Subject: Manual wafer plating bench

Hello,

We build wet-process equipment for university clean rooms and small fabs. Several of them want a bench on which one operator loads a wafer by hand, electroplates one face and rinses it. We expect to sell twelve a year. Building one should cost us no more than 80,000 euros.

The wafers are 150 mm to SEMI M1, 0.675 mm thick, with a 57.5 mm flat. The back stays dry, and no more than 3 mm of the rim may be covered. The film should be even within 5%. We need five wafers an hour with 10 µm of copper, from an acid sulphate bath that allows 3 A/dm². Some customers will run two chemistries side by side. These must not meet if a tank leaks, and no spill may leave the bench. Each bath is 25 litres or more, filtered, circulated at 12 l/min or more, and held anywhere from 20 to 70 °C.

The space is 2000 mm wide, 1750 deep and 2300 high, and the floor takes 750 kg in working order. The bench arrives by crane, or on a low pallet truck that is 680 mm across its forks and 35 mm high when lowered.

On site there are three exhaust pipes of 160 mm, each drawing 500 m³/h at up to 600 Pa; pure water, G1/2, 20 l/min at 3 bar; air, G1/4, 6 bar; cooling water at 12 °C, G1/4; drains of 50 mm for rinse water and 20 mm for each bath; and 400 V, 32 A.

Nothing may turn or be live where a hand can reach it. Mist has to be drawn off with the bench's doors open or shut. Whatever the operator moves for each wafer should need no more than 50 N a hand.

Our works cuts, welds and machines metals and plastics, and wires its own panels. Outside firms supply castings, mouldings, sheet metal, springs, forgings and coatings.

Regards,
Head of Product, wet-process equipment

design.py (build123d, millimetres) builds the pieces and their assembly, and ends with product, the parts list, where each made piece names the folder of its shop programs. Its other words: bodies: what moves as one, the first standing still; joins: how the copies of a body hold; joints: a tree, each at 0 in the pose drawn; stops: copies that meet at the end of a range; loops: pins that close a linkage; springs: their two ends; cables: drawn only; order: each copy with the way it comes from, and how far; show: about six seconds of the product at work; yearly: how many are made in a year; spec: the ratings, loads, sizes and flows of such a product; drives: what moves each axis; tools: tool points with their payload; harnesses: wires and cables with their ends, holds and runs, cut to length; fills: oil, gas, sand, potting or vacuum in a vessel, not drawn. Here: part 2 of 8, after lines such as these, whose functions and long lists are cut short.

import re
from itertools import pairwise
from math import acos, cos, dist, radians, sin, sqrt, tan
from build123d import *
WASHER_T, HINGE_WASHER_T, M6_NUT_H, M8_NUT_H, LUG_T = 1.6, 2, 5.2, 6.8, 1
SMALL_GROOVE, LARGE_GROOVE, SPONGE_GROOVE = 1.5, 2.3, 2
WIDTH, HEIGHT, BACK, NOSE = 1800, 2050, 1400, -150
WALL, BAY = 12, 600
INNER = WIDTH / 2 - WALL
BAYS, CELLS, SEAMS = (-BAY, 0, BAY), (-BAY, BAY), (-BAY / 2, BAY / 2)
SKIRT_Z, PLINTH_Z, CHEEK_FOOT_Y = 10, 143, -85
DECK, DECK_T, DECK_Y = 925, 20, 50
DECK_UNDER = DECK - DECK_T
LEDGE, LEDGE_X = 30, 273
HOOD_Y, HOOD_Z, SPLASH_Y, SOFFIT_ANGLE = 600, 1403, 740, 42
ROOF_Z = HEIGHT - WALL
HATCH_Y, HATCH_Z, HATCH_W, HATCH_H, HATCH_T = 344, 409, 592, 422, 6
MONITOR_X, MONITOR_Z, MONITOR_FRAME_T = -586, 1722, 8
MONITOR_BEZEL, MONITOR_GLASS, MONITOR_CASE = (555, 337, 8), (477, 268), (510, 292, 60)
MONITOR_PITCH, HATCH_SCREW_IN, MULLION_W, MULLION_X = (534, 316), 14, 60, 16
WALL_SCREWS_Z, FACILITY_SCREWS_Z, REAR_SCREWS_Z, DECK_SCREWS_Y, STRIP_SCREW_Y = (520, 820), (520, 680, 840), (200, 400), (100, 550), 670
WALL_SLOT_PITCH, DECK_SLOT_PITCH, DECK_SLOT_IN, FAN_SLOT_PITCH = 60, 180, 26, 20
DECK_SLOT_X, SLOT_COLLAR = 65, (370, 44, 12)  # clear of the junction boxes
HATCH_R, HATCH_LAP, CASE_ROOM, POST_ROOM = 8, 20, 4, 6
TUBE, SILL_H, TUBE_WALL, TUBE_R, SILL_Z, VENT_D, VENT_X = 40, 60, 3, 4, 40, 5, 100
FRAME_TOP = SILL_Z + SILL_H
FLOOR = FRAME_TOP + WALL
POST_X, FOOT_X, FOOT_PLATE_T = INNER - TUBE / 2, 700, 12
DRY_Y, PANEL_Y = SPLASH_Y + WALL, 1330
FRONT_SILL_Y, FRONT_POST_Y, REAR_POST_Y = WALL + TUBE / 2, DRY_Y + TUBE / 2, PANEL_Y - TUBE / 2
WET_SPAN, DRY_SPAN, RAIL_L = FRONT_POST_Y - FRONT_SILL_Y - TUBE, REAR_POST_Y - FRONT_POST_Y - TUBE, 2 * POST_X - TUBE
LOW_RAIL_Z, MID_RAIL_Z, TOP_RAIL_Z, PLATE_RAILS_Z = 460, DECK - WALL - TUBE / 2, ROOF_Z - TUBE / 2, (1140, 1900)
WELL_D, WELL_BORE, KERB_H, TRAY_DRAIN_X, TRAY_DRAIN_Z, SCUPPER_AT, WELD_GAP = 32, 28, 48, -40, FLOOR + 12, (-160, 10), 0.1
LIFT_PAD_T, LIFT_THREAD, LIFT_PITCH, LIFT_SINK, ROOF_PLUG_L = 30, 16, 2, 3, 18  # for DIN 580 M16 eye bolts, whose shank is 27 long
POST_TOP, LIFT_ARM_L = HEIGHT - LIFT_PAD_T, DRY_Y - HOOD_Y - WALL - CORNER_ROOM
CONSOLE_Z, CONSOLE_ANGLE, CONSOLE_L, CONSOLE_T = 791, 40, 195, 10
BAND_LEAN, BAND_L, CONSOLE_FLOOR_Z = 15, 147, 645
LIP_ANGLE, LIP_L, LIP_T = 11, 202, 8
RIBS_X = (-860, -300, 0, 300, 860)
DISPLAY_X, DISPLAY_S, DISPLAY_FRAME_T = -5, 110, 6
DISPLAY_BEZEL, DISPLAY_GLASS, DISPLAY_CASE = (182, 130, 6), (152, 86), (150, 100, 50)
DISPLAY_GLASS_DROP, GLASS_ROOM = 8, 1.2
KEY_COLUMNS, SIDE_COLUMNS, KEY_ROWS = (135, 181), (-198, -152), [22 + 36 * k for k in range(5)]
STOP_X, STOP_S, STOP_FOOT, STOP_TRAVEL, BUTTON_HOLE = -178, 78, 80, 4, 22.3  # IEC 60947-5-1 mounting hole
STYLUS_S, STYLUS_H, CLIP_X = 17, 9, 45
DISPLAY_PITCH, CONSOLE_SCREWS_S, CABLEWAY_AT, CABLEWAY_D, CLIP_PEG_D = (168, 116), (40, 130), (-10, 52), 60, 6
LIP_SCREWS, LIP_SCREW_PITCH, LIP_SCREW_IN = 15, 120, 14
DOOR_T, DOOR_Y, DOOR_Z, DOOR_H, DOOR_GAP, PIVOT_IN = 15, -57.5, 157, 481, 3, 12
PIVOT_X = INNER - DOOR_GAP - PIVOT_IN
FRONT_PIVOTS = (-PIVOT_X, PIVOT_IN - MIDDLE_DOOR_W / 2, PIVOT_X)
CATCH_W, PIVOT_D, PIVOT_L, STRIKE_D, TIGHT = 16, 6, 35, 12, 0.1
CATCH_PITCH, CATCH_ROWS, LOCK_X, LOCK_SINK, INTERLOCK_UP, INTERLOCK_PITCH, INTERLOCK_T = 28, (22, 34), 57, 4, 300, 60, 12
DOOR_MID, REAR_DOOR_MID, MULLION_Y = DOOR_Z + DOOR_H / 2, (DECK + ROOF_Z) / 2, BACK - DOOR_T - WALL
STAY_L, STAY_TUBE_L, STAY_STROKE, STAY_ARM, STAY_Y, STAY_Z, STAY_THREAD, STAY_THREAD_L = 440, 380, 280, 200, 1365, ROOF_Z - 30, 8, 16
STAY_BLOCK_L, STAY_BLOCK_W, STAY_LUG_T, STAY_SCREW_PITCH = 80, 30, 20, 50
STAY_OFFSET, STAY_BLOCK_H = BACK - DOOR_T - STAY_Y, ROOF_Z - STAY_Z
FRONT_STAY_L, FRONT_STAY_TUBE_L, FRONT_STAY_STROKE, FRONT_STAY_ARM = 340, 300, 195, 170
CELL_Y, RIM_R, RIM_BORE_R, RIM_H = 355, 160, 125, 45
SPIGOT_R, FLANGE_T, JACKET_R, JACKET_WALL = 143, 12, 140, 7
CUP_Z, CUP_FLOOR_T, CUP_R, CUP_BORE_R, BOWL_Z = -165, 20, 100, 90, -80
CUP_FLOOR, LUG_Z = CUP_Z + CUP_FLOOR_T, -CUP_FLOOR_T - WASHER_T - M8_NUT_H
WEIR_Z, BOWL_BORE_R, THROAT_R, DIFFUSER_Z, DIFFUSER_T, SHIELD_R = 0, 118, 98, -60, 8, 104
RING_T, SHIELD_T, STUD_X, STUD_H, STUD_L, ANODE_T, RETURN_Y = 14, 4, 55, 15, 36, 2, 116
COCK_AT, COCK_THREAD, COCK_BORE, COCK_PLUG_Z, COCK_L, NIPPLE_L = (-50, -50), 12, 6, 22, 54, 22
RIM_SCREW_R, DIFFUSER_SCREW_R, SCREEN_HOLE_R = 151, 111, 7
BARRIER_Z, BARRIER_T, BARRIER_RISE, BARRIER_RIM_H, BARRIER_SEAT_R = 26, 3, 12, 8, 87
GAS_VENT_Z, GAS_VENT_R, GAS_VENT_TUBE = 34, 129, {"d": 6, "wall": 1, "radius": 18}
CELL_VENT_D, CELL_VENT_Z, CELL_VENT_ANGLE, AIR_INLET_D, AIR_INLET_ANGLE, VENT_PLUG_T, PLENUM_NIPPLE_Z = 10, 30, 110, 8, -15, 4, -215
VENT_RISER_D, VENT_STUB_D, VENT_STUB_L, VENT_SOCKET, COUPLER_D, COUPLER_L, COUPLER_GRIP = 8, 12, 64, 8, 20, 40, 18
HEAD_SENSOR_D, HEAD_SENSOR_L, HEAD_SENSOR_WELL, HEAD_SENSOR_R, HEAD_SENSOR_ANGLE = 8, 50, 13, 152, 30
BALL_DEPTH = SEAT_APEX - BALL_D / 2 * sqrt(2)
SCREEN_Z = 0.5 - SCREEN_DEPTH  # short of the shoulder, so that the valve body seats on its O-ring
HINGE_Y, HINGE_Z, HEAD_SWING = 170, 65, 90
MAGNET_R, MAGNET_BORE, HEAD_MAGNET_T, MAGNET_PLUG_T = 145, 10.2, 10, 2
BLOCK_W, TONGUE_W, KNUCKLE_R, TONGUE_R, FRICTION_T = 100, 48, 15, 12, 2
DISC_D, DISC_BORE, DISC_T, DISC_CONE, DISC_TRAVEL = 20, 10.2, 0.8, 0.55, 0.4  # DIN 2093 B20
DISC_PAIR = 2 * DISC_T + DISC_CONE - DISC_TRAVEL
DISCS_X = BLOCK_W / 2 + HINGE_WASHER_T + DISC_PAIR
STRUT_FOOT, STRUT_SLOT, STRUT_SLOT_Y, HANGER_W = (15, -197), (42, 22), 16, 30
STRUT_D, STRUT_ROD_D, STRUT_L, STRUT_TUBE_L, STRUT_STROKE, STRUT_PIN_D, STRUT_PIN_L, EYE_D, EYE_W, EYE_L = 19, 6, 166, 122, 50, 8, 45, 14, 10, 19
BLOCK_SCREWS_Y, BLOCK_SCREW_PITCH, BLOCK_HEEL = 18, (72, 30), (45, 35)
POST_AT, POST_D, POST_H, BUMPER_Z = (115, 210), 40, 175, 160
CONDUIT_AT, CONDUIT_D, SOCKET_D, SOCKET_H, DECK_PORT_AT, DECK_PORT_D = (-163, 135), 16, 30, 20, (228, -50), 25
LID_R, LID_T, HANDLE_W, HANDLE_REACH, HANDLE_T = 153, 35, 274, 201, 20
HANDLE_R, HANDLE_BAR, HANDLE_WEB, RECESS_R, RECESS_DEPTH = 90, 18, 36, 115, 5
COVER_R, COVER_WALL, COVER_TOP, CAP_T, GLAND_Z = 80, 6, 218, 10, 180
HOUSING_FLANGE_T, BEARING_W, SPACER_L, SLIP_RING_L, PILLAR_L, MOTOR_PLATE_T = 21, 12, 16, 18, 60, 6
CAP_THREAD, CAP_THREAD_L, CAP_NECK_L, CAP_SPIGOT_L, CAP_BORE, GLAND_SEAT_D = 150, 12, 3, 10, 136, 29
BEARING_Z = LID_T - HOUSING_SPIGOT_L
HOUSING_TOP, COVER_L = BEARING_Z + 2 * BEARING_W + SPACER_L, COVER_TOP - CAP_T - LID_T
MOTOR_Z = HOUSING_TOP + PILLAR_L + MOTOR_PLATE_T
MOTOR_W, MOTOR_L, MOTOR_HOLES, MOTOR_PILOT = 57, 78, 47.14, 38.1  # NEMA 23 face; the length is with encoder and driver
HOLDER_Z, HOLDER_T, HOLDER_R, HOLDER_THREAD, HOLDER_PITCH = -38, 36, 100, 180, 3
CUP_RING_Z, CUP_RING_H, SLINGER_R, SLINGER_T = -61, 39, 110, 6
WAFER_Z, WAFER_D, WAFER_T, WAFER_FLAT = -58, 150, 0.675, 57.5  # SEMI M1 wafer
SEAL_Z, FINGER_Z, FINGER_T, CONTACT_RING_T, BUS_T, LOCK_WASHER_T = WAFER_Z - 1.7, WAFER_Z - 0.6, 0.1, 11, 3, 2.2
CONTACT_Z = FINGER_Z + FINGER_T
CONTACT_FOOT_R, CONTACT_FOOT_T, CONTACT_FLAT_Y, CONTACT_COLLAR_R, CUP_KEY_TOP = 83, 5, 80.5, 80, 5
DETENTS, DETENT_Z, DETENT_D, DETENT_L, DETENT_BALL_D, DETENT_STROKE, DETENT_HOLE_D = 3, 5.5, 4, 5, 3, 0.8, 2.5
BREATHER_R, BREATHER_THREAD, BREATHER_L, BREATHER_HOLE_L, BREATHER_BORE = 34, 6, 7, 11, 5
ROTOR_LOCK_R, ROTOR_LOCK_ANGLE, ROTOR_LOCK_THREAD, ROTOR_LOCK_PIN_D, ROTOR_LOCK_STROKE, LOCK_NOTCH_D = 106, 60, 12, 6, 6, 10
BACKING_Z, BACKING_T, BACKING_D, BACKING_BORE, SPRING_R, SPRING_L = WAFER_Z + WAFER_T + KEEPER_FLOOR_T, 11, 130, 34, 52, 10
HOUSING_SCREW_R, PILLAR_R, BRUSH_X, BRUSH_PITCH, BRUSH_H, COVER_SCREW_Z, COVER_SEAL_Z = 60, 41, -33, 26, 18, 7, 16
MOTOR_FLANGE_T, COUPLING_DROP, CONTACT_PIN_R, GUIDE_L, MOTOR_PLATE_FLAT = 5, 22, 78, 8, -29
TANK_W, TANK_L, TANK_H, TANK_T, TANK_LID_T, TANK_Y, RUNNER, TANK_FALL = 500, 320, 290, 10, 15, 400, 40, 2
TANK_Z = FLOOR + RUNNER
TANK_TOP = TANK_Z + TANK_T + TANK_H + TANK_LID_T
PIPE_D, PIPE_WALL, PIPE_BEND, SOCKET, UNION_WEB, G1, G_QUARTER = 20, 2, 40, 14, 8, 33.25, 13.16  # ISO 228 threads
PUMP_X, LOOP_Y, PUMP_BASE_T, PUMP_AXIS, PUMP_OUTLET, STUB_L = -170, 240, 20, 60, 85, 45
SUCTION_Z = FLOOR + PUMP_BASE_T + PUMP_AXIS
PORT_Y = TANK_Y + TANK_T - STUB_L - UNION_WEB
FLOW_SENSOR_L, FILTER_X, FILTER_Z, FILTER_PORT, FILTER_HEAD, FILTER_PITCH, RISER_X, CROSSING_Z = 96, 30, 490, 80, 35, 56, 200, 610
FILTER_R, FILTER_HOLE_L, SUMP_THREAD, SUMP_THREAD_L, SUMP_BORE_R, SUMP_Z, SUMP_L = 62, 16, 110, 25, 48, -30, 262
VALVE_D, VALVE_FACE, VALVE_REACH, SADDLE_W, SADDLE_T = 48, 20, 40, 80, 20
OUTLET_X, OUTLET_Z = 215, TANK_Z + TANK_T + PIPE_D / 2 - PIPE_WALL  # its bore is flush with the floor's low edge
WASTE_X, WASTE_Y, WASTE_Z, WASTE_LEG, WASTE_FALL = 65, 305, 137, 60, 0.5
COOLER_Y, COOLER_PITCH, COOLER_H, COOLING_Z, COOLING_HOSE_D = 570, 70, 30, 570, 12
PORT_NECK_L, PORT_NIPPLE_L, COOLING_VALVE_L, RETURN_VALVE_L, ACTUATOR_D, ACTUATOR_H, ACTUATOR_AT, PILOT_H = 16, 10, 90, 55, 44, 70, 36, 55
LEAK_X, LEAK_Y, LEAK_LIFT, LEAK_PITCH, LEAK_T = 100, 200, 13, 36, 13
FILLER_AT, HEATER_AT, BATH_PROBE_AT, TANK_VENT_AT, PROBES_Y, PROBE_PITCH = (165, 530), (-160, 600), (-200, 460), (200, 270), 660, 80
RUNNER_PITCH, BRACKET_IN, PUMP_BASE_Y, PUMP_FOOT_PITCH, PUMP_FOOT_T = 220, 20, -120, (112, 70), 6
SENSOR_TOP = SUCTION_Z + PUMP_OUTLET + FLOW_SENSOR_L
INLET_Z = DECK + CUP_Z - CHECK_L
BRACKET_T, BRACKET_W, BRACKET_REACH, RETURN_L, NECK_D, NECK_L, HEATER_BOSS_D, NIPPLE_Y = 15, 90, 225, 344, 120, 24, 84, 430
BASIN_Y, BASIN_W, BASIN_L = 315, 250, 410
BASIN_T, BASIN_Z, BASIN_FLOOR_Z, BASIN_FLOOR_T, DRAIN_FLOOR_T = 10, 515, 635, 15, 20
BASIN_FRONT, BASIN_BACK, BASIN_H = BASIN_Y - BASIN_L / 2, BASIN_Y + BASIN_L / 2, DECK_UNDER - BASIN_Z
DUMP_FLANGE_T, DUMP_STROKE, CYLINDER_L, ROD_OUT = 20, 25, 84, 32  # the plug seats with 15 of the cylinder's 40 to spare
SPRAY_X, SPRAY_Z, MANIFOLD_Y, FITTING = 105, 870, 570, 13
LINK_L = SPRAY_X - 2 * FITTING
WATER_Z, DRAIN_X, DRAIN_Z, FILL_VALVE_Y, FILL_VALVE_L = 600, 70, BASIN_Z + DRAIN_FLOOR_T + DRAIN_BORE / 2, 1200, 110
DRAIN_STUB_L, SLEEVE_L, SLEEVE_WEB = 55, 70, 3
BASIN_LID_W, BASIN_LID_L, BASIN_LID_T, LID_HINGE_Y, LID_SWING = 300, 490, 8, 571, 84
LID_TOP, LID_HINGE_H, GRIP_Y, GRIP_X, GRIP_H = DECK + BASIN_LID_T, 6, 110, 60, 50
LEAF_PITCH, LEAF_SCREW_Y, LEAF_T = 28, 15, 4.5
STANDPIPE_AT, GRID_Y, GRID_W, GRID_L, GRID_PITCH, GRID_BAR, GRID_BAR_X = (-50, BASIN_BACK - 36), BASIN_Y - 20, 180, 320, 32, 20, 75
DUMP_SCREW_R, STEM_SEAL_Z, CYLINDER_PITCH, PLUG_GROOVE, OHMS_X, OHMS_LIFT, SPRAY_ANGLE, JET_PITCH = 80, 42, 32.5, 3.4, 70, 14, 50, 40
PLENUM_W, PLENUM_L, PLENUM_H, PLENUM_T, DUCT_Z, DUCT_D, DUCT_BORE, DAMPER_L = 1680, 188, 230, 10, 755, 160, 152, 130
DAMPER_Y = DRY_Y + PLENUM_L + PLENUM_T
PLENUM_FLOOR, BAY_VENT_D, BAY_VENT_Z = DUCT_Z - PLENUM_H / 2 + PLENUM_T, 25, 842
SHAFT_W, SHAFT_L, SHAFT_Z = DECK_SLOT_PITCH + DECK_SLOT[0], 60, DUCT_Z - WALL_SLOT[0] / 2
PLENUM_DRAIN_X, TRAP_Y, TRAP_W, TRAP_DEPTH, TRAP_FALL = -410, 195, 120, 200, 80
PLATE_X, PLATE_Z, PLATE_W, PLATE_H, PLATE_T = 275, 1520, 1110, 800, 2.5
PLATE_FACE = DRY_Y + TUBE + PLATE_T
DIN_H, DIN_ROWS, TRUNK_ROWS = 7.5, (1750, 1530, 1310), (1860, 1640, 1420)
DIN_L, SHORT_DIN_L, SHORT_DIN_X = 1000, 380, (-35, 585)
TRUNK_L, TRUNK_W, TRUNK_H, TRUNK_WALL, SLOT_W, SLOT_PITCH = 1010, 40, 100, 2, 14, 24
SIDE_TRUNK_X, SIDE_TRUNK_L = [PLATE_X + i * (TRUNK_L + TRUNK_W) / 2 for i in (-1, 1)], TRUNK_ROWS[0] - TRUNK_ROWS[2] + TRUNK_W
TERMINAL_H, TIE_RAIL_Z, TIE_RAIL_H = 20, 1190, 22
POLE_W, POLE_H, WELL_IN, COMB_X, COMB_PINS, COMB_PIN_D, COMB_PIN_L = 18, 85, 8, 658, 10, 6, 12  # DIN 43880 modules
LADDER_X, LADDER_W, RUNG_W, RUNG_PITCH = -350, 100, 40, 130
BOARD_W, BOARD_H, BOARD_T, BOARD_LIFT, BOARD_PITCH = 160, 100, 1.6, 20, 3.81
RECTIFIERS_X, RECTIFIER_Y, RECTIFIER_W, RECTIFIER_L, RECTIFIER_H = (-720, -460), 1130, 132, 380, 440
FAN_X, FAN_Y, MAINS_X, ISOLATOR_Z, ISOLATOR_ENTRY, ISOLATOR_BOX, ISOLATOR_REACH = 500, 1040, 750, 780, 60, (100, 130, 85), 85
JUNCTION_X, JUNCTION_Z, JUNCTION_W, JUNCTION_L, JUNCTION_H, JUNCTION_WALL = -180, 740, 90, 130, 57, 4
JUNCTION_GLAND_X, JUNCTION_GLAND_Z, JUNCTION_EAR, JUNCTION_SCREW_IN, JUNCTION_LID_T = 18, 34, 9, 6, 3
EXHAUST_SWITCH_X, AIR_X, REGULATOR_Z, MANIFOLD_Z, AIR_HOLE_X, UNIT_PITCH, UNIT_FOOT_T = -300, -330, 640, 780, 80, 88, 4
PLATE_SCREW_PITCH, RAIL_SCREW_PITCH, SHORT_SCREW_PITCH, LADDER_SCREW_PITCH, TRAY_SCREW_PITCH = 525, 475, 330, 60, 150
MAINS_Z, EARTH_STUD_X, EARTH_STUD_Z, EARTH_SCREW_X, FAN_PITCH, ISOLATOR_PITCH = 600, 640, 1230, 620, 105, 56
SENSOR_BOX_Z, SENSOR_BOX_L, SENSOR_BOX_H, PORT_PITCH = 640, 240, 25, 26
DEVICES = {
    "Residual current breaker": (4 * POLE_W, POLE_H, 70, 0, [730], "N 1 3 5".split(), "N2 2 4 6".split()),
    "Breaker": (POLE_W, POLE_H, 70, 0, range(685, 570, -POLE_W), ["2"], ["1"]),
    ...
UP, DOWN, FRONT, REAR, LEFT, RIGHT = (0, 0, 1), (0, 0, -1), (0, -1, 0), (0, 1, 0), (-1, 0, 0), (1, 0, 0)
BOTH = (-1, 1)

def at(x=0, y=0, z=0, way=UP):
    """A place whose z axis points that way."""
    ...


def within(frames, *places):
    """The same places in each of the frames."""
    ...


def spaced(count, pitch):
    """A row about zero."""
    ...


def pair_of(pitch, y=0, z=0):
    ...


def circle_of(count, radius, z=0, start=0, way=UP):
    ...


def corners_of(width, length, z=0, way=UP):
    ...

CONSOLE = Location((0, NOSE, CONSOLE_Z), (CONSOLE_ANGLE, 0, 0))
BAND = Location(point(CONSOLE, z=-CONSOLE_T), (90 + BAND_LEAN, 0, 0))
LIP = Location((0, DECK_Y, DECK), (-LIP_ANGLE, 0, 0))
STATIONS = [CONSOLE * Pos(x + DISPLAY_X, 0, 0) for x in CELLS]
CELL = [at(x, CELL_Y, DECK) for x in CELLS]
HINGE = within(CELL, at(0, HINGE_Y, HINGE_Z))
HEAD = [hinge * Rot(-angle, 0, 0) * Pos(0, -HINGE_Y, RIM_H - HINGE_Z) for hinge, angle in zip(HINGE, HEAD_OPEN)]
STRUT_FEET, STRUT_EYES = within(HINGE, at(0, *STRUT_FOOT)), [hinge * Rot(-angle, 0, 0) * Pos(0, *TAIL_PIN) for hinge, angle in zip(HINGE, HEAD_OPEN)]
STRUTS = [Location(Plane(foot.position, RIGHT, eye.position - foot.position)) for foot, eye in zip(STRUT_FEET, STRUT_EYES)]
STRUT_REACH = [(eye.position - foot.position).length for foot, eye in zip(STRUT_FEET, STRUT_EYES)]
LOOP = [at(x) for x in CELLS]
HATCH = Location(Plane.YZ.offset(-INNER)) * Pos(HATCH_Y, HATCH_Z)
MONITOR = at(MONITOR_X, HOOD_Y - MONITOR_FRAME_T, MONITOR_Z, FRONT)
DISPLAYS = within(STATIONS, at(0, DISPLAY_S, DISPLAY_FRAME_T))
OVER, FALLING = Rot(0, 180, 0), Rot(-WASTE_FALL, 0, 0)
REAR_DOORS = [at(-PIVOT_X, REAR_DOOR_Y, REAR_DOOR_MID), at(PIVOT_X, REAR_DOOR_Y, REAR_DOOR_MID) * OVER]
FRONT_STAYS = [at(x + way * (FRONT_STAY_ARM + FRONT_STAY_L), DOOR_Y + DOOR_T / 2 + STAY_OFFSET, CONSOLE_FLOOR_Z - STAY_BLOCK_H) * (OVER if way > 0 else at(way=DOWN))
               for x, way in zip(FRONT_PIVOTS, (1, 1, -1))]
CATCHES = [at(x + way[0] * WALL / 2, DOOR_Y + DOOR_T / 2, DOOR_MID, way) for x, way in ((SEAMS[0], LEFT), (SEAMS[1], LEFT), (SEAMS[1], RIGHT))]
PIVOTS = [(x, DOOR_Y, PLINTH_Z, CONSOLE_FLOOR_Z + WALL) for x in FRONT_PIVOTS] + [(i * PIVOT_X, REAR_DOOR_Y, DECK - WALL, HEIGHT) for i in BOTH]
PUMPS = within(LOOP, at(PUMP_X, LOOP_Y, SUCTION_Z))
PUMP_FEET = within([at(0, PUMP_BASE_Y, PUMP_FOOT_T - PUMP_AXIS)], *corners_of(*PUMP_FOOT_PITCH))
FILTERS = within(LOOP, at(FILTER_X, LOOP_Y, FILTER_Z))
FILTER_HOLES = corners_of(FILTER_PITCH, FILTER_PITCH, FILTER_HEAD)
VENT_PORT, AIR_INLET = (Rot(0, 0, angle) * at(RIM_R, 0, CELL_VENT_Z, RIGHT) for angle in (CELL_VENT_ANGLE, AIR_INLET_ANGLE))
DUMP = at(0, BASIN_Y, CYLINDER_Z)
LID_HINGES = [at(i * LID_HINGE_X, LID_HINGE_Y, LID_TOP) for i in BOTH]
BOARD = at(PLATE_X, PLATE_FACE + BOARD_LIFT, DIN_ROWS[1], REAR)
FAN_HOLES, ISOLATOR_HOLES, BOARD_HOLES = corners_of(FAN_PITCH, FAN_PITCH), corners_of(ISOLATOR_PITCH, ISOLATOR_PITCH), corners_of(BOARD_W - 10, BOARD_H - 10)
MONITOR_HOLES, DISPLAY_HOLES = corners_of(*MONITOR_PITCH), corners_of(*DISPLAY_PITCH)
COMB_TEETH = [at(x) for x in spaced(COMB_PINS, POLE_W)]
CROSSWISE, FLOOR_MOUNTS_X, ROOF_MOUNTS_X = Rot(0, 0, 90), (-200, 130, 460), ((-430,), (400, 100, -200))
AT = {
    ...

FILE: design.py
    "Lifting pad": (LIFT_PADS := [at(i * POST_X, y, POST_TOP) for y in (DRY_Y - LIFT_ARM_L + TUBE / 2, REAR_POST_Y) for i in BOTH]),
    "Foot plate": (FEET := [at(i * FOOT_X, y, SILL_Z - FOOT_PLATE_T) for y in (FRONT_SILL_Y, FRONT_POST_Y, REAR_POST_Y) for i in BOTH]),
    "Levelling foot": within(FEET, at(z=FOOT_PLATE_T - SILL_Z)),
    "Foot nut": within(FEET, at(z=FOOT_PLATE_T + SILL_H)),
    "Foot well": (WELLS := within(FEET, at(z=FOOT_PLATE_T + SILL_H + WALL))),
    "Well plug": within(WELLS, at(z=KERB_H)),
    # cabinet
    "Tray floor": [at(0, WALL, FRAME_TOP)],
    "Rear floor": [at(0, DRY_Y, FRAME_TOP)],
    "Cabinet floor": [at(0, DRY_Y, DECK - WALL)],
    "Splash wall": [at(0, DRY_Y, FLOOR, FRONT)],
    "Wall screw": [at(i * POST_X, SPLASH_Y, z, FRONT) for i in BOTH for z in WALL_SCREWS_Z],
    "Left wall": [Location(Plane.YZ.offset(-WIDTH / 2))],
    "Right wall": [Location(Plane.YZ.offset(INNER))],
    "Plinth": [at(0, WALL, SKIRT_Z, FRONT)],
    "Rear plinth": [at(0, PANEL_Y + WALL, SKIRT_Z, FRONT)],
    "Rear kerb": [at(i * (RAIL_L / 2 - POST_ROOM - WALL / 2), DRY_Y, FLOOR) for i in BOTH],
    "Tray drain": [at(x + TRAY_DRAIN_X, SPLASH_Y, TRAY_DRAIN_Z, REAR) for x in BAYS],
    "Tray drain cap": [at(x + TRAY_DRAIN_X, BACK - SOCKET, TRAY_DRAIN_Z, REAR) for x in BAYS],
    "Kick ledge": [at(0, 0, PLINTH_Z)],
    "Partition": [Location(Plane.YZ.offset(x - WALL / 2)) for x in SEAMS],
    "Soffit": [at(0, HOOD_Y, HOOD_Z)],
    "Hood front": [at(0, HOOD_Y + WALL, HOOD_Z, FRONT)],
    "Roof": [at(0, HOOD_Y + WALL, ROOF_Z)],
    "Roof screw": [at(x, y, HEIGHT) for y in (FRONT_POST_Y, REAR_POST_Y) for x in BAYS],
    "Roof plug": within(LIFT_PADS, at(z=LIFT_PAD_T)),
    "Wall ledge": [at(i * (BAY + LEDGE_X), DECK_Y, DECK_UNDER) for i in BOTH],
    "Partition ledge": [at(i * x, DECK_Y, DECK_UNDER) for i in BOTH for x in (BAY - LEDGE_X, LEDGE_X)],
    "Cross ledge": [at(x, y, DECK_UNDER) * Rot(0, 0, angle) for x, angle in zip(CELLS, (0, 180)) for y in (DECK_Y + LEDGE / 2, HOOD_Y)],
    "Exhaust strip": [at(0, HOOD_Y, DECK_UNDER)],
    "Slot collar": [at(x + DECK_SLOT_X, SPLASH_Y - DECK_SLOT_IN, DECK) for x in BAYS],
    "Deck seal": [at(0, DECK_Y, DECK - 0.5)],
    "Strip screw": [at(x + i * LEDGE_X, STRIP_SCREW_Y, DECK) for x in BAYS for i in BOTH],
    "Deck screw": [at(x + i * LEDGE_X, y, DECK) for x in BAYS for i in BOTH for y in DECK_SCREWS_Y],
    "Hatch frame": [HATCH],
    "Hatch panel": [HATCH * at(way=DOWN)],
    "Hatch screw": [HATCH * at(k * (HATCH_W / 2 - HATCH_SCREW_IN), j * (HATCH_H / 2 - HATCH_SCREW_IN), -HATCH_T, DOWN) for k in (-1, 0, 1) for j in BOTH],
    "Facility panel": [at(0, PANEL_Y + WALL, LOW_RAIL_Z + 1, FRONT)],
    "Facility screw": [at(i * POST_X, PANEL_Y + WALL, z, REAR) for i in BOTH for z in FACILITY_SCREWS_Z],
    "Rear panel": [at(0, PANEL_Y + WALL, FLOOR + KERB_H + 1, FRONT)],
    "Rear panel screw": [at(i * POST_X, PANEL_Y + WALL, z, REAR) for i in BOTH for z in REAR_SCREWS_Z],
    "Mullion": [at(0, MULLION_Y + WALL, DECK, FRONT)],
    "Mullion screw": [at(i * MULLION_X, MULLION_Y + WALL / 2, z, way) for z, way in ((DECK - WALL, DOWN), (HEIGHT, UP)) for i in BOTH],
    # doors
    "Outer door": [at(-PIVOT_X, DOOR_Y, DOOR_MID), at(PIVOT_X, DOOR_Y, DOOR_MID) * OVER],
    "Middle door": [at(FRONT_PIVOTS[1], DOOR_Y, DOOR_MID)],
    "Rear door": REAR_DOORS,
    "Pivot pin": [place for x, y, low, high in PIVOTS for place in (at(x, y, low), at(x, y, high, DOWN))],
    "Door washer": [at(x, y, low + WALL) for x, y, low, high in PIVOTS],
    "Door spacer": [at(x, DOOR_Y, DOOR_Z + DOOR_H) for x in FRONT_PIVOTS],
    "Door catch": CATCHES,
    "Catch screw": [catch * screw for catch, row in zip(CATCHES, (0, 0, 1)) for screw in pair_of(CATCH_PITCH, CATCH_ROWS[row], CATCH_W)],
    "Door strike": within(CATCHES, at(0, 0, CATCH_W / 2, FRONT)),
    "Lock barrel": (LOCKS := within(REAR_DOORS, at(PIVOT_X - LOCK_X, DOOR_T / 2 - LOCK_SINK, 0, REAR))),
    "Lock cam": LOCKS,
    "Door magnet": within(REAR_DOORS, at(PIVOT_X - MULLION_X, -DOOR_T / 2, INTERLOCK_UP, REAR)),
    "Interlock switch": (INTERLOCKS := within(REAR_DOORS, at(PIVOT_X - MULLION_X, -DOOR_T / 2 - WALL, INTERLOCK_UP, FRONT))),
    "Interlock screw": within(INTERLOCKS, *(at(0, y, INTERLOCK_T) for y in spaced(2, INTERLOCK_PITCH))),
    "Stay block": (STAY_BLOCKS := [at(i * (PIVOT_X - STAY_ARM - STAY_L), STAY_Y, STAY_Z) for i in BOTH] + within(FRONT_STAYS, at(way=DOWN))),
    "Stay lug": [at(i * (PIVOT_X - STAY_ARM), STAY_Y, STAY_Z) for i in BOTH] + within(FRONT_STAYS, at(FRONT_STAY_L, way=DOWN)),
    "Stay tube": (STAYS := [place * hanging for place, hanging in zip(STAY_BLOCKS, (OVER, at(way=DOWN)))]),
    "Stay rod": within(STAYS, at(STAY_L)),
    "Front stay tube": FRONT_STAYS,
    "Front stay rod": within(FRONT_STAYS, at(FRONT_STAY_L)),
    "Stay pin": within(STAYS, at(), at(STAY_L)) + within(FRONT_STAYS, at(), at(FRONT_STAY_L)),
    "Stay screw": within(STAY_BLOCKS, *pair_of(STAY_SCREW_PITCH, z=STAY_BLOCK_H + WALL)),
    # console
    "Console floor": [at(0, 0, CONSOLE_FLOOR_Z)],
    "Console back": [at(0, DECK_Y, CONSOLE_FLOOR_Z + WALL, FRONT)],
    "Console rib": [Location(Plane.YZ.offset(x - WALL / 2)) * Pos(0, CONSOLE_FLOOR_Z) for x in RIBS_X],
    "Console rail": [at(0, 0, DECK_UNDER)],
    "Band": [BAND],
    "Console plate": [CONSOLE],
    "Console screw": [CONSOLE * at(x, s) for x in RIBS_X for s in CONSOLE_SCREWS_S],
    "Splash lip": [LIP],
    "Lip screw": [LIP * at(x, -LIP_SCREW_IN, LIP_T) for x in spaced(LIP_SCREWS, LIP_SCREW_PITCH)],
    "Display frame": within(STATIONS, at(0, DISPLAY_S)),
    "Display": DISPLAYS,
    "Display glass": within(DISPLAYS, at(0, -DISPLAY_GLASS_DROP, DISPLAY_BEZEL[2])),
    "Display screw": within(within(DISPLAYS, *DISPLAY_HOLES), at(z=-DISPLAY_FRAME_T - CONSOLE_T, way=DOWN)),
    "Stylus": within(STATIONS, at(0, STYLUS_S, STYLUS_H, LEFT)),
    "Stylus clip": within(STATIONS, at(-CLIP_X, STYLUS_S), at(CLIP_X, STYLUS_S)),
    "Black button": [CONSOLE * at(x + dx, s) for x in BAYS for dx in KEY_COLUMNS for s in (KEY_ROWS[:2] if x else KEY_ROWS[1:3])]
    + [CONSOLE * at(BAY + dx, KEY_ROWS[4]) for dx in SIDE_COLUMNS],
    "White button": [CONSOLE * at(x + dx, s) for x in BAYS for dx in KEY_COLUMNS for s in KEY_ROWS[3:]]
    + [CONSOLE * at(x + KEY_COLUMNS[1], KEY_ROWS[2]) for x in CELLS] + [CONSOLE * at(SIDE_COLUMNS[1] - BAY, KEY_ROWS[4])],
    "Yellow button": [CONSOLE * at(x + KEY_COLUMNS[0], KEY_ROWS[2]) for x in CELLS],
    "Green button": [CONSOLE * at(SIDE_COLUMNS[0] - BAY, KEY_ROWS[4])],
    "Buzzer": [CONSOLE * at(STOP_X + BAY, STOP_S)],
    "Stop switch": (STOP := [CONSOLE * at(STOP_X - BAY, STOP_S)]),
    "Stop knob": STOP,
    "Monitor frame": [MONITOR * at(z=-MONITOR_FRAME_T)],
    "Monitor": [MONITOR],
    "Monitor glass": [MONITOR * at(z=MONITOR_BEZEL[2])],
    "Monitor screw": within(within([MONITOR], *MONITOR_HOLES), at(z=-MONITOR_FRAME_T - WALL, way=DOWN)),
    # cells
    "Cell deck": CELL,
    "Deck plug": within(CELL, at(*DECK_PORT_AT)),
    "Cell rim": CELL,
    "Cell flange": within(CELL, at(z=-DECK_T)),
    "Rim O-ring": within(CELL, at(z=-DECK_T - LARGE_GROOVE / 2)),
    "Rim screw": within(CELL, *circle_of(6, RIM_SCREW_R, -DECK_T - FLANGE_T, way=DOWN)),
    "Cell jacket": within(CELL, at(z=CUP_FLOOR)),
    "Anode cup": within(CELL, at(z=CUP_Z)),
    "Bowl": within(CELL, at(z=BOWL_Z)),
    "Inlet tube": within(CELL, at(z=CUP_FLOOR)),
    "Inlet O-ring": within(CELL, at(z=CUP_FLOOR - SMALL_GROOVE / 2)),
    "Anode stud": (STUDS := within(CELL, *circle_of(2, STUD_X, CUP_FLOOR))),
    "Stud O-ring": within(STUDS, at(z=-SMALL_GROOVE / 2)),
    "Stud washer": within(STUDS, at(z=-CUP_FLOOR_T, way=DOWN)),
    "Stud nut": within(STUDS, at(z=-CUP_FLOOR_T - WASHER_T, way=DOWN)),
    "Lug nut": within(STUDS, at(z=LUG_Z - LUG_T, way=DOWN)),
    "Lug cap": within(CELL, *(at(x, 0, CUP_Z) for x in (STUD_X, -STUD_X))),
    "Anode": within(CELL, at(z=CUP_FLOOR + STUD_H)),
    "Anode screw": within(STUDS, at(z=STUD_H + ANODE_T)),
    "Anode barrier": within(CELL, at(z=CUP_FLOOR + BARRIER_Z)),
    "Inlet cap": within(CELL, at(z=CUP_FLOOR + BARRIER_Z + BARRIER_T)),
    "Vent tube": within(CELL, *circle_of(2, BARRIER_SEAT_R, CUP_FLOOR + GAS_VENT_Z)),
    "Diffuser": within(CELL, at(z=DIFFUSER_Z)),
    "Diffuser ring": within(CELL, at(z=DIFFUSER_Z + DIFFUSER_T)),
    "Diffuser screw": within(CELL, *circle_of(6, DIFFUSER_SCREW_R, DIFFUSER_Z + DIFFUSER_T + RING_T)),
    "Field shield": within(CELL, at(z=DIFFUSER_Z + DIFFUSER_T + RING_T - SHIELD_T)),
    "Check valve body": within(CELL, at(z=CUP_Z)),
    "Check O-ring": within(CELL, at(z=CUP_Z - SMALL_GROOVE / 2)),
    "Check screen": within(CELL, at(z=CUP_Z + SCREEN_Z)),
    "Check ball": within(CELL, at(z=CUP_Z - BALL_DEPTH)),
    "Return pipe": within(CELL, at(0, RETURN_Y, CUP_Z + SOCKET, DOWN)),
    "Vent plug": within(CELL, VENT_PORT * at(way=DOWN)),
    "Vent stub": (VENT_STUBS := within(CELL, *circle_of(1, RIM_SCREW_R, VENT_SOCKET, CELL_VENT_ANGLE, DOWN))),
    "Cell vent": within(VENT_STUBS, at(z=VENT_STUB_L - COUPLER_GRIP)),
    "Plenum nipple": [at(round(stub.position.X), SPLASH_Y - SHAFT_L - PLENUM_T, DECK + PLENUM_NIPPLE_Z, FRONT) for stub in VENT_STUBS],
    "Cell cock": (COCKS := within(CELL, at(*COCK_AT, CUP_Z, DOWN))),
    "Cell cock plug": within(COCKS, at(z=COCK_PLUG_Z, way=REAR)),
    "Hinge block": within(CELL, at(0, HINGE_Y)),
    "Hinge block screw": within(within(CELL, at(0, HINGE_Y + BLOCK_SCREWS_Y)), *corners_of(*BLOCK_SCREW_PITCH, -DECK_T, DOWN)),
    "Hinge bush": within(HINGE, at(-BLOCK_W / 2, way=LEFT), at(BLOCK_W / 2, way=RIGHT)),
    "Friction washer": within(HINGE, at(-TONGUE_W / 2, way=LEFT), at(TONGUE_W / 2, way=RIGHT)),
    "Hinge pin": within(HINGE, at(-BLOCK_W / 2, way=LEFT)),
    "Hinge washer": within(HINGE, at(BLOCK_W / 2, way=RIGHT)),
    "Hinge disc spring": within(HINGE, *(at(DISCS_X, way=way) * at(z=k * DISC_T - DISC_TRAVEL / 2) for way, k in ((LEFT, 1), (LEFT, 0), (RIGHT, 0), (RIGHT, 1)))),
    "Hinge nut": within(HINGE, at(DISCS_X + DISC_PAIR, way=RIGHT)),
    "Strut hanger": within(STRUT_FEET, *pair_of(STRUT_SLOT[1] + WALL)),
    "Strut tube": STRUTS,
    "Strut rod": [strut * at(z=reach, way=DOWN) for strut, reach in zip(STRUTS, STRUT_REACH)],
    "Strut pin": within([eye for eyes in zip(STRUT_FEET, STRUT_EYES) for eye in eyes], at(-STRUT_PIN_L / 2, way=RIGHT)),
    "Head sensor": within(CELL, *circle_of(1, HEAD_SENSOR_R, RIM_H - 1, HEAD_SENSOR_ANGLE)),
    "Rest post": within(CELL, at(*POST_AT)),
    "Post bumper": within(CELL, at(POST_AT[0], HINGE_Y + KNUCKLE_R, BUMPER_Z, FRONT)),
    "Conduit socket": within(CELL, at(*CONDUIT_AT)),
    "Deck gland": within(CELL, at(*CONDUIT_AT, SOCKET_H)),
    # heads
    "Head lid": HEAD,
    "Mist seal": HEAD,
    "Magnet plug": (MAGNET_PLUGS := within(HEAD, *circle_of(1, MAGNET_R, LID_T, HEAD_SENSOR_ANGLE, DOWN))),
    "Head magnet": within(MAGNET_PLUGS, at(z=MAGNET_PLUG_T)),
    "Shaft seal": within(HEAD, at(z=RECESS_DEPTH)),
    "Bearing housing": within(HEAD, at(z=LID_T)),
    "Housing O-ring": within(HEAD, at(z=LID_T - SMALL_GROOVE / 2)),
    "Housing screw": within(HEAD, *circle_of(4, HOUSING_SCREW_R, LID_T + HOUSING_FLANGE_T, 45)),
    "Bearing outer ring": (BEARINGS := within(HEAD, at(z=BEARING_Z), at(z=HOUSING_TOP - BEARING_W))),
    "Bearing inner ring": BEARINGS,
    "Brush holder": (BRUSHES := within(HEAD, at(BRUSH_X, 0, HOUSING_TOP))),
    "Brush screw": within(BRUSHES, *(at(0, y, BRUSH_H) for y in spaced(2, BRUSH_PITCH))),
    "Motor pillar": (PILLARS := within(HEAD, *circle_of(3, PILLAR_R, HOUSING_TOP))),
    "Motor plate": within(HEAD, at(z=HOUSING_TOP + PILLAR_L)),
    "Motor plate screw": within(PILLARS, at(z=PILLAR_L + MOTOR_PLATE_T)),
    "Motor case": (MOTORS := within(HEAD, at(z=MOTOR_Z))),
    "Motor shaft": MOTORS,
    "Motor screw": within(MOTORS, *corners_of(MOTOR_HOLES, MOTOR_HOLES, MOTOR_FLANGE_T)),
    "Drive cover": within(HEAD, at(z=LID_T)),
    "Cover O-ring": within(HEAD, at(z=LID_T + COVER_SEAL_Z)),
    "Cover screw": within(HEAD, *circle_of(3, COVER_R - 0.2, LID_T + COVER_SCREW_Z, 90, RIGHT)),
    "Cover cap": within(HEAD, at(z=COVER_TOP - CAP_T)),
    "Cap O-ring": within(HEAD, at(z=COVER_TOP - CAP_T - CAP_NECK_L / 2)),
    "Head gland": within(HEAD, at(1.5 - COVER_R, 0, GLAND_Z, LEFT)),
    "Spindle": HEAD,
    "Bearing spacer": within(HEAD, at(z=BEARING_Z + BEARING_W)),
    "Slip ring": within(HEAD, at(z=HOUSING_TOP)),
    "Spindle nut": within(HEAD, at(z=HOUSING_TOP + SLIP_RING_L)),
    "Coupling": within(MOTORS, at(z=-COUPLING_DROP)),
    "Spindle key": within(HEAD, at(5, 0, HOLDER_Z + HOLDER_T / 2, RIGHT)),
    "Holder body": within(HEAD, at(z=HOLDER_Z)),
    "Hub O-ring": within(HEAD, at(z=HOLDER_Z + HOLDER_T - SMALL_GROOVE / 2)),
    "Breather": within(HEAD, *circle_of(2, BREATHER_R, HOLDER_Z + HOLDER_T, 90)),
    "Bus plate": within(HEAD, at(z=HOLDER_Z - BUS_T)),
    "Bus lock washer": within(HEAD, at(z=HOLDER_Z - BUS_T, way=DOWN)),
    "Bus screw": within(HEAD, at(z=HOLDER_Z - BUS_T - LOCK_WASHER_T, way=DOWN)),
    "Contact pin": within(HEAD, *circle_of(4, CONTACT_PIN_R, HOLDER_Z - BUS_T, 45, DOWN)),
    "Guide screw": within(HEAD, *circle_of(3, SPRING_R, HOLDER_Z - BUS_T - GUIDE_L, 30, DOWN)),
    "Backing spring": within(HEAD, *circle_of(6, SPRING_R, HOLDER_Z - SPRING_L)),
    "Backing plate": within(HEAD, at(z=BACKING_Z)),
    "Cup ring": within(HEAD, at(z=CUP_RING_Z)),
    "Cup O-ring": within(HEAD, at(z=CUP_RING_Z + CUP_RING_H - SPONGE_GROOVE / 2)),
    "Lip seal": within(HEAD, at(z=SEAL_Z)),
    "Finger ring": within(HEAD, at(z=FINGER_Z)),
    "Contact ring": within(HEAD, at(z=CONTACT_Z)),
    "Wafer": within(HEAD, at(z=WAFER_Z)),
    "Clamp ring": within(HEAD, at(z=CONTACT_Z + CONTACT_FOOT_T)),
    "Wafer keeper": (KEEPERS := within(HEAD, at(z=WAFER_Z + WAFER_T))),
    "Keeper detent": within(KEEPERS, *circle_of(DETENTS, WAFER_D / 2, DETENT_Z, 30, RIGHT)),
    "Rotor lock": (ROTOR_LOCKS := within(HEAD, *circle_of(1, ROTOR_LOCK_R, LID_T, ROTOR_LOCK_ANGLE))),
    "Rotor lock pin": ROTOR_LOCKS,
    # bath loops
    "Tank runner": within(LOOP, *(at(x, TANK_Y, TANK_Z) for x in spaced(3, RUNNER_PITCH))),
    "Tank floor": within(LOOP, at(0, TANK_Y + TANK_T, TANK_Z) * Rot(TANK_FALL, 0, 0)),
    "Tank front": within(LOOP, at(0, TANK_Y, TANK_Z)),
    "Tank back": within(LOOP, at(0, TANK_Y, TANK_Z + TANK_T)),
    "Tank end": within(LOOP, *(at(i * (TANK_W - TANK_T) / 2, TANK_Y, TANK_Z + TANK_T) for i in BOTH)),
    "Tank lid": within(LOOP, at(0, TANK_Y, TANK_TOP - TANK_LID_T)),
    "Tank stub": within(LOOP, at(PUMP_X, TANK_Y + TANK_T, SUCTION_Z, FRONT), at(OUTLET_X, TANK_Y + TANK_T, OUTLET_Z, FRONT)),
    "Filler cap": (FILLERS := within(LOOP, at(*FILLER_AT, TANK_TOP))),
    "Cooling coil": (COOLERS := within(LOOP, at(0, COOLER_Y, TANK_TOP))),
    "Filler neck": within([port for ports in zip(FILLERS, COOLERS) for port in ports], at(z=-NECK_L)),
    "Cooling port": within(LOOP, *(at(x, PANEL_Y + WALL, COOLING_Z, REAR) for x in spaced(2, COOLER_PITCH))),
    "Cooling valve": within(LOOP, at(-COOLER_PITCH / 2, PANEL_Y + WALL - PORT_NECK_L, COOLING_Z, FRONT)),
    "Return valve": within(LOOP, at(COOLER_PITCH / 2, PANEL_Y + WALL - PORT_NECK_L, COOLING_Z, FRONT)),
    "Cooling gland": within(LOOP, *(at(x, DRY_Y, COOLING_Z, REAR) for x in spaced(2, COOLER_PITCH))),
    "Heater": (HEATERS := within(LOOP, at(*HEATER_AT, TANK_TOP))),
    "Heater boss": within(HEATERS, at(z=-NECK_L)),
    "Temperature probe": within(LOOP, at(*BATH_PROBE_AT, TANK_TOP), at(-PROBE_PITCH, PROBES_Y, TANK_TOP)),
    "Low level switch": within(LOOP, at(0, PROBES_Y, TANK_TOP)),
    "High level switch": within(LOOP, at(PROBE_PITCH, PROBES_Y, TANK_TOP)),
    "Hose nipple": within(LOOP, at(COCK_AT[0], NIPPLE_Y, TANK_TOP)),
    "Filter bracket": within(LOOP, at(FILTER_X, TANK_Y + BRACKET_IN, TANK_TOP)),
    "Pump base": within(PUMPS, at(0, PUMP_BASE_Y, -PUMP_AXIS - PUMP_BASE_T)),
    "Pump": PUMPS,
    "Pump impeller": PUMPS,
    "Pump screw": within(PUMPS, *PUMP_FEET),
    "Flow sensor": within(PUMPS, at(z=PUMP_OUTLET)),
    "Pump line": within(LOOP, at(PUMP_X, LOOP_Y, SENSOR_TOP + UNION_WEB)),
    "Filter": FILTERS,
    "Filter sump": within(FILTERS, at(z=SUMP_Z)),
    "Filter cartridge": within(FILTERS, at(z=SUMP_Z)),
    "Sump O-ring": within(FILTERS, at(z=SUMP_Z - LARGE_GROOVE / 2)),
    "Filter screw": within(within(FILTERS, *FILTER_HOLES), at(z=BRACKET_T)),
    "Cell line": within(FILTERS, at(FILTER_PORT + UNION_WEB)),

    "Tank union": within(LOOP, at(PUMP_X, PORT_Y, SUCTION_Z, REAR), at(OUTLET_X, PORT_Y, OUTLET_Z, REAR)),
    "Sensor union": within(LOOP, at(PUMP_X, LOOP_Y, SENSOR_TOP)),
    "Filter inlet union": within(FILTERS, at(-FILTER_PORT, way=LEFT)),
    "Filter outlet union": within(FILTERS, at(FILTER_PORT, way=RIGHT)),
    "Cell union": within(LOOP, at(0, CELL_Y, INLET_Z, DOWN)),
    "Drain valve": (DRAIN_VALVES := within(LOOP, at(OUTLET_X, PORT_Y - VALVE_REACH, OUTLET_Z))),
    "Drain valve handle": DRAIN_VALVES,
    "Valve saddle": within(DRAIN_VALVES, at(way=FRONT)),
    "Suction valve": (SUCTION_VALVES := within(LOOP, at(PUMP_X, PORT_Y - VALVE_REACH, SUCTION_Z))),
    "Suction valve handle": within(SUCTION_VALVES, CROSSWISE),
    "Waste bend": within(DRAIN_VALVES, at(0, -VALVE_FACE)),
    "Waste coupler": (WASTE := within(LOOP, at(WASTE_X, WASTE_Y, WASTE_Z, REAR) * FALLING)),
    "Waste pipe": within(WASTE, at(z=UNION_WEB)),
    "Sensor block": (SENSOR_BLOCKS := [at(x + LEAK_X, LEAK_Y, FLOOR, FRONT) for x in BAYS]),
    "Leak sensor": (LEAK_SENSORS := within(SENSOR_BLOCKS, at(0, LEAK_LIFT, WALL))),
    "Leak sensor screw": within(LEAK_SENSORS, *pair_of(LEAK_PITCH, z=LEAK_T)),
    "Junction box": (JUNCTIONS := within(LOOP, at(JUNCTION_X, SPLASH_Y, JUNCTION_Z, FRONT))),
    "Junction box screw": within(JUNCTIONS, *(at(0, j * (JUNCTION_L / 2 + JUNCTION_EAR), 5) for j in BOTH)),
    "Junction gland": within(JUNCTIONS, *(at(-j * JUNCTION_GLAND_X, j * JUNCTION_L / 2, JUNCTION_GLAND_Z, way) for j, way in ((1, REAR), (-1, FRONT)))),
    "Large junction gland": within(JUNCTIONS, *(at(j * JUNCTION_GLAND_X, j * JUNCTION_L / 2, JUNCTION_GLAND_Z, way) for j, way in ((1, REAR), (-1, FRONT)))),
    "Junction lid": within(JUNCTIONS, at(z=JUNCTION_H)),
    "Junction lid screw": within(JUNCTIONS, *corners_of(JUNCTION_W - 2 * JUNCTION_SCREW_IN, JUNCTION_L - 2 * JUNCTION_SCREW_IN, JUNCTION_H + JUNCTION_LID_T)),
    "Sensor box": (SENSOR_BOXES := [at(x, SPLASH_Y, SENSOR_BOX_Z, FRONT) for x in BAYS]),
    "Sensor box screw": within(SENSOR_BOXES, *(at(i * (SENSOR_BOX_L / 2 - 6), -12, 10) for i in BOTH)),
    # rinse
    "Basin deck": [at(0, CELL_Y, DECK)],
    "Basin side": [at(i * (BASIN_W + BASIN_T) / 2, BASIN_Y, BASIN_Z) for i in BOTH],
    "Basin front": [at(0, BASIN_FRONT, BASIN_Z, FRONT)],
    "Basin back": [at(0, BASIN_BACK + BASIN_T, BASIN_Z, FRONT)],
    "Basin floor": [at(0, BASIN_Y, BASIN_FLOOR_Z)],
    "Drain floor": [at(0, BASIN_Y, BASIN_Z)],
    "Standpipe": [at(*STANDPIPE_AT, BASIN_FLOOR_Z)],
    "Grid bar": [at(i * GRID_BAR_X, GRID_Y, BASIN_FLOOR_Z + BASIN_FLOOR_T) for i in BOTH],
    "Basin grid": [at(0, GRID_Y, BASIN_FLOOR_Z + BASIN_FLOOR_T + GRID_BAR)],
    "Resistivity probe": [at(OHMS_X, BASIN_FRONT - BASIN_T, BASIN_Z + DRAIN_FLOOR_T + OHMS_LIFT, FRONT)],
    "Dump flange": [DUMP],
    "Dump flange O-ring": [DUMP * at(z=DUMP_FLANGE_T - LARGE_GROOVE / 2)],
    "Dump flange screw": within([DUMP], *circle_of(6, DUMP_SCREW_R, way=DOWN)),
    "Stem O-ring": [DUMP * at(z=STEM_SEAL_Z)],
    "Dump cylinder": [DUMP],
    "Dump rod": [DUMP],
    "Cylinder screw": within([DUMP], *corners_of(CYLINDER_PITCH, CYLINDER_PITCH, -CYLINDER_L, DOWN)),
    "Dump plug": [DUMP * at(z=ROD_OUT)],
    "Plug O-ring": [at(0, BASIN_Y, BASIN_FLOOR_Z - PLUG_GROOVE / 2)],
    "Spray bar": [at(i * SPRAY_X, BASIN_FRONT, SPRAY_Z, REAR) * Rot(0, 0, i * SPRAY_ANGLE) for i in BOTH],
    "Spray elbow": [at(-SPRAY_X, MANIFOLD_Y, SPRAY_Z), at(SPRAY_X, MANIFOLD_Y, SPRAY_Z) * OVER],
    "Spray tee": (TEE := [at(0, MANIFOLD_Y, SPRAY_Z)]),
    "Spray link": within(TEE, *(at(way=way) * at(z=FITTING) for way in (LEFT, RIGHT, DOWN))),
    "Water union": within(TEE, at(z=-FITTING - LINK_L - UNION_WEB)),
    "Water line": [at(0, MANIFOLD_Y, WATER_Z)],
    "Valve union": [at(0, FILL_VALVE_Y, WATER_Z, FRONT)],
    "Fill valve": [at(0, FILL_VALVE_Y, WATER_Z, REAR)],
    "Water inlet": [at(0, PANEL_Y + WALL, WATER_Z, REAR)],
    "Drain stub": (DRAIN := [at(DRAIN_X, BASIN_BACK, DRAIN_Z, REAR)]),
    "Drain sleeve": (SLEEVE := within(DRAIN, at(z=DRAIN_STUB_L + SLEEVE_WEB))),
    "Drain pipe": within(SLEEVE, FALLING * at(z=SLEEVE_WEB)),
    "Basin lid": [at(0, LID_HINGE_Y - 1, DECK)],
    "Lid grip": [at(0, GRIP_Y, LID_TOP)],
    "Grip screw": [at(i * GRIP_X, GRIP_Y, DECK, DOWN) for i in BOTH],
    "Hinge bar": [at(0, LID_HINGE_Y + 1, DECK)],
    "Deck leaf": LID_HINGES,
    "Lid leaf": LID_HINGES,
    "Deck leaf screw": within(LID_HINGES, *pair_of(LEAF_PITCH, LEAF_SCREW_Y, LEAF_T)),
    "Lid leaf screw": within(LID_HINGES, *pair_of(LEAF_PITCH, -LEAF_SCREW_Y, LEAF_T)),
    # exhaust and air
    "Plenum plate": [at(0, DRY_Y, z) for z in (DUCT_Z - PLENUM_H / 2, DUCT_Z + PLENUM_H / 2 - PLENUM_T)],
    "Plenum end": [at(i * (PLENUM_W - PLENUM_T) / 2, DRY_Y, DUCT_Z) for i in BOTH],
    "Plenum back": [at(0, DAMPER_Y, DUCT_Z, FRONT)],
    "Plenum drain": [at(PLENUM_DRAIN_X, DAMPER_Y - PLENUM_T, PLENUM_FLOOR + PIPE_D / 2 - PIPE_WALL)],
    "Shaft floor": (SHAFTS := [at(x + DECK_SLOT_X, SPLASH_Y, SHAFT_Z) for x in BAYS]),
    "Shaft side": within(SHAFTS, *pair_of(SHAFT_W + PLENUM_T)),
    "Shaft front": within(SHAFTS[1:2], at(0, -SHAFT_L, 0, FRONT)),
    "Cell shaft front": within(SHAFTS[::2], at(0, -SHAFT_L, 0, FRONT)),
    "Damper": (DAMPERS := [at(x, DAMPER_Y, DUCT_Z, REAR) for x in BAYS]),
    "Damper blade": within(DAMPERS, at(z=DAMPER_L / 2)),
    "Exhaust duct": within(DAMPERS, at(z=DAMPER_L)),
    "Pressure switch": (PRESSURE_SWITCH := [at(EXHAUST_SWITCH_X, DAMPER_Y, DUCT_Z, REAR)]),
    "Pressure switch screw": within(PRESSURE_SWITCH, *pair_of(UNIT_PITCH, z=UNIT_FOOT_T)),
    "Air regulator": (REGULATOR := [at(AIR_X, PANEL_Y + WALL, REGULATOR_Z, REAR)]),
    "Valve manifold": (MANIFOLD := [at(AIR_X, PANEL_Y, MANIFOLD_Z, FRONT)]),
    "Air unit screw": within(REGULATOR + MANIFOLD, *pair_of(UNIT_PITCH, z=UNIT_FOOT_T)),
    # electrics
    "Mounting plate": [at(PLATE_X, PLATE_FACE, PLATE_Z, FRONT)],
    "Plate screw": [at(PLATE_X + x, PLATE_FACE, z, REAR) for z in PLATE_RAILS_Z for x in spaced(3, PLATE_SCREW_PITCH)],
    "Device rail": (DIN_RAILS := [at(PLATE_X, PLATE_FACE, z, REAR) for z in DIN_ROWS[::2]]),
    "Short device rail": (SHORT_DIN_RAILS := [at(x, PLATE_FACE, DIN_ROWS[1], REAR) for x in SHORT_DIN_X]),
    "Rail screw": within(DIN_RAILS, *(at(x, 0, 1) for x in spaced(3, RAIL_SCREW_PITCH))) + within(SHORT_DIN_RAILS, *pair_of(SHORT_SCREW_PITCH, z=1)),
    "Trunking": (TRUNKS := [at(PLATE_X, PLATE_FACE, z, REAR) for z in TRUNK_ROWS]),
    "Side trunking": (SIDE_TRUNKS := [at(x, PLATE_FACE, TRUNK_ROWS[1], REAR) * Rot(0, 0, 90 * i) for i, x in zip(BOTH, SIDE_TRUNK_X)]),
    "Trunking screw": within(TRUNKS, *(at(x, 0, TRUNK_WALL) for x in spaced(3, RAIL_SCREW_PITCH))) + within(SIDE_TRUNKS, *pair_of(SHORT_SCREW_PITCH, z=TRUNK_WALL)),
    "Trunking cover": within(TRUNKS, at(z=TRUNK_H)),
    "Side trunking cover": within(SIDE_TRUNKS, at(z=TRUNK_H)),
    **{name: [at(x, PLATE_FACE + DIN_H, DIN_ROWS[size[3]], REAR) for x in size[4]] for name, size in DEVICES.items()},
    "Comb busbar": (COMB := [at(COMB_X, PLATE_FACE + DIN_H + TERMINAL_H, DIN_ROWS[0] - POLE_H / 2)]),
    "Terminal screw": within(within(COMB, *COMB_TEETH), at(0, COMB_PIN_D / 2 + 12, WELL_IN, REAR)),
    "Tie rail": (TIE_RAIL := [at(PLATE_X + 20, PLATE_FACE, TIE_RAIL_Z, REAR)]),
    "Tie rail screw": within(TIE_RAIL, *(at(i * (DIN_L / 2 + 12), 0, 3) for i in BOTH)),
    "Tie ladder": [at(LADDER_X, PLATE_FACE, PLATE_Z, FRONT)],
    "Ladder screw": [at(LADDER_X + x, PLATE_FACE, z, REAR) for z in PLATE_RAILS_Z for x in spaced(2, LADDER_SCREW_PITCH)],
    "Interface board": [BOARD],
    "Board pillar": within([BOARD * at(z=-BOARD_LIFT)], *BOARD_HOLES),
    "Board screw": within([BOARD * at(z=BOARD_T)], *BOARD_HOLES),
    "Earth stud": (EARTH := [at(EARTH_STUD_X, PLATE_FACE - PLATE_T, EARTH_STUD_Z, REAR)]),
    "Earth nut": within(EARTH, at(z=PLATE_T), at(z=PLATE_T + M6_NUT_H + LUG_T)),
    "Earth screw": [at(EARTH_SCREW_X, PLATE_FACE + LUG_T, PLATE_RAILS_Z[0], REAR)],
    "Rectifier": (RECTIFIERS := [at(x, RECTIFIER_Y, DECK) for x in RECTIFIERS_X]),
    "Rectifier screw": within(RECTIFIERS, *corners_of(RECTIFIER_W + 40, RECTIFIER_L - 40, 2)),
    "Fan": (FANS := [at(i * FAN_X, FAN_Y, ROOF_Z) for i in BOTH]),
    "Fan screw": within(within(FANS, *FAN_HOLES), at(z=WALL)),
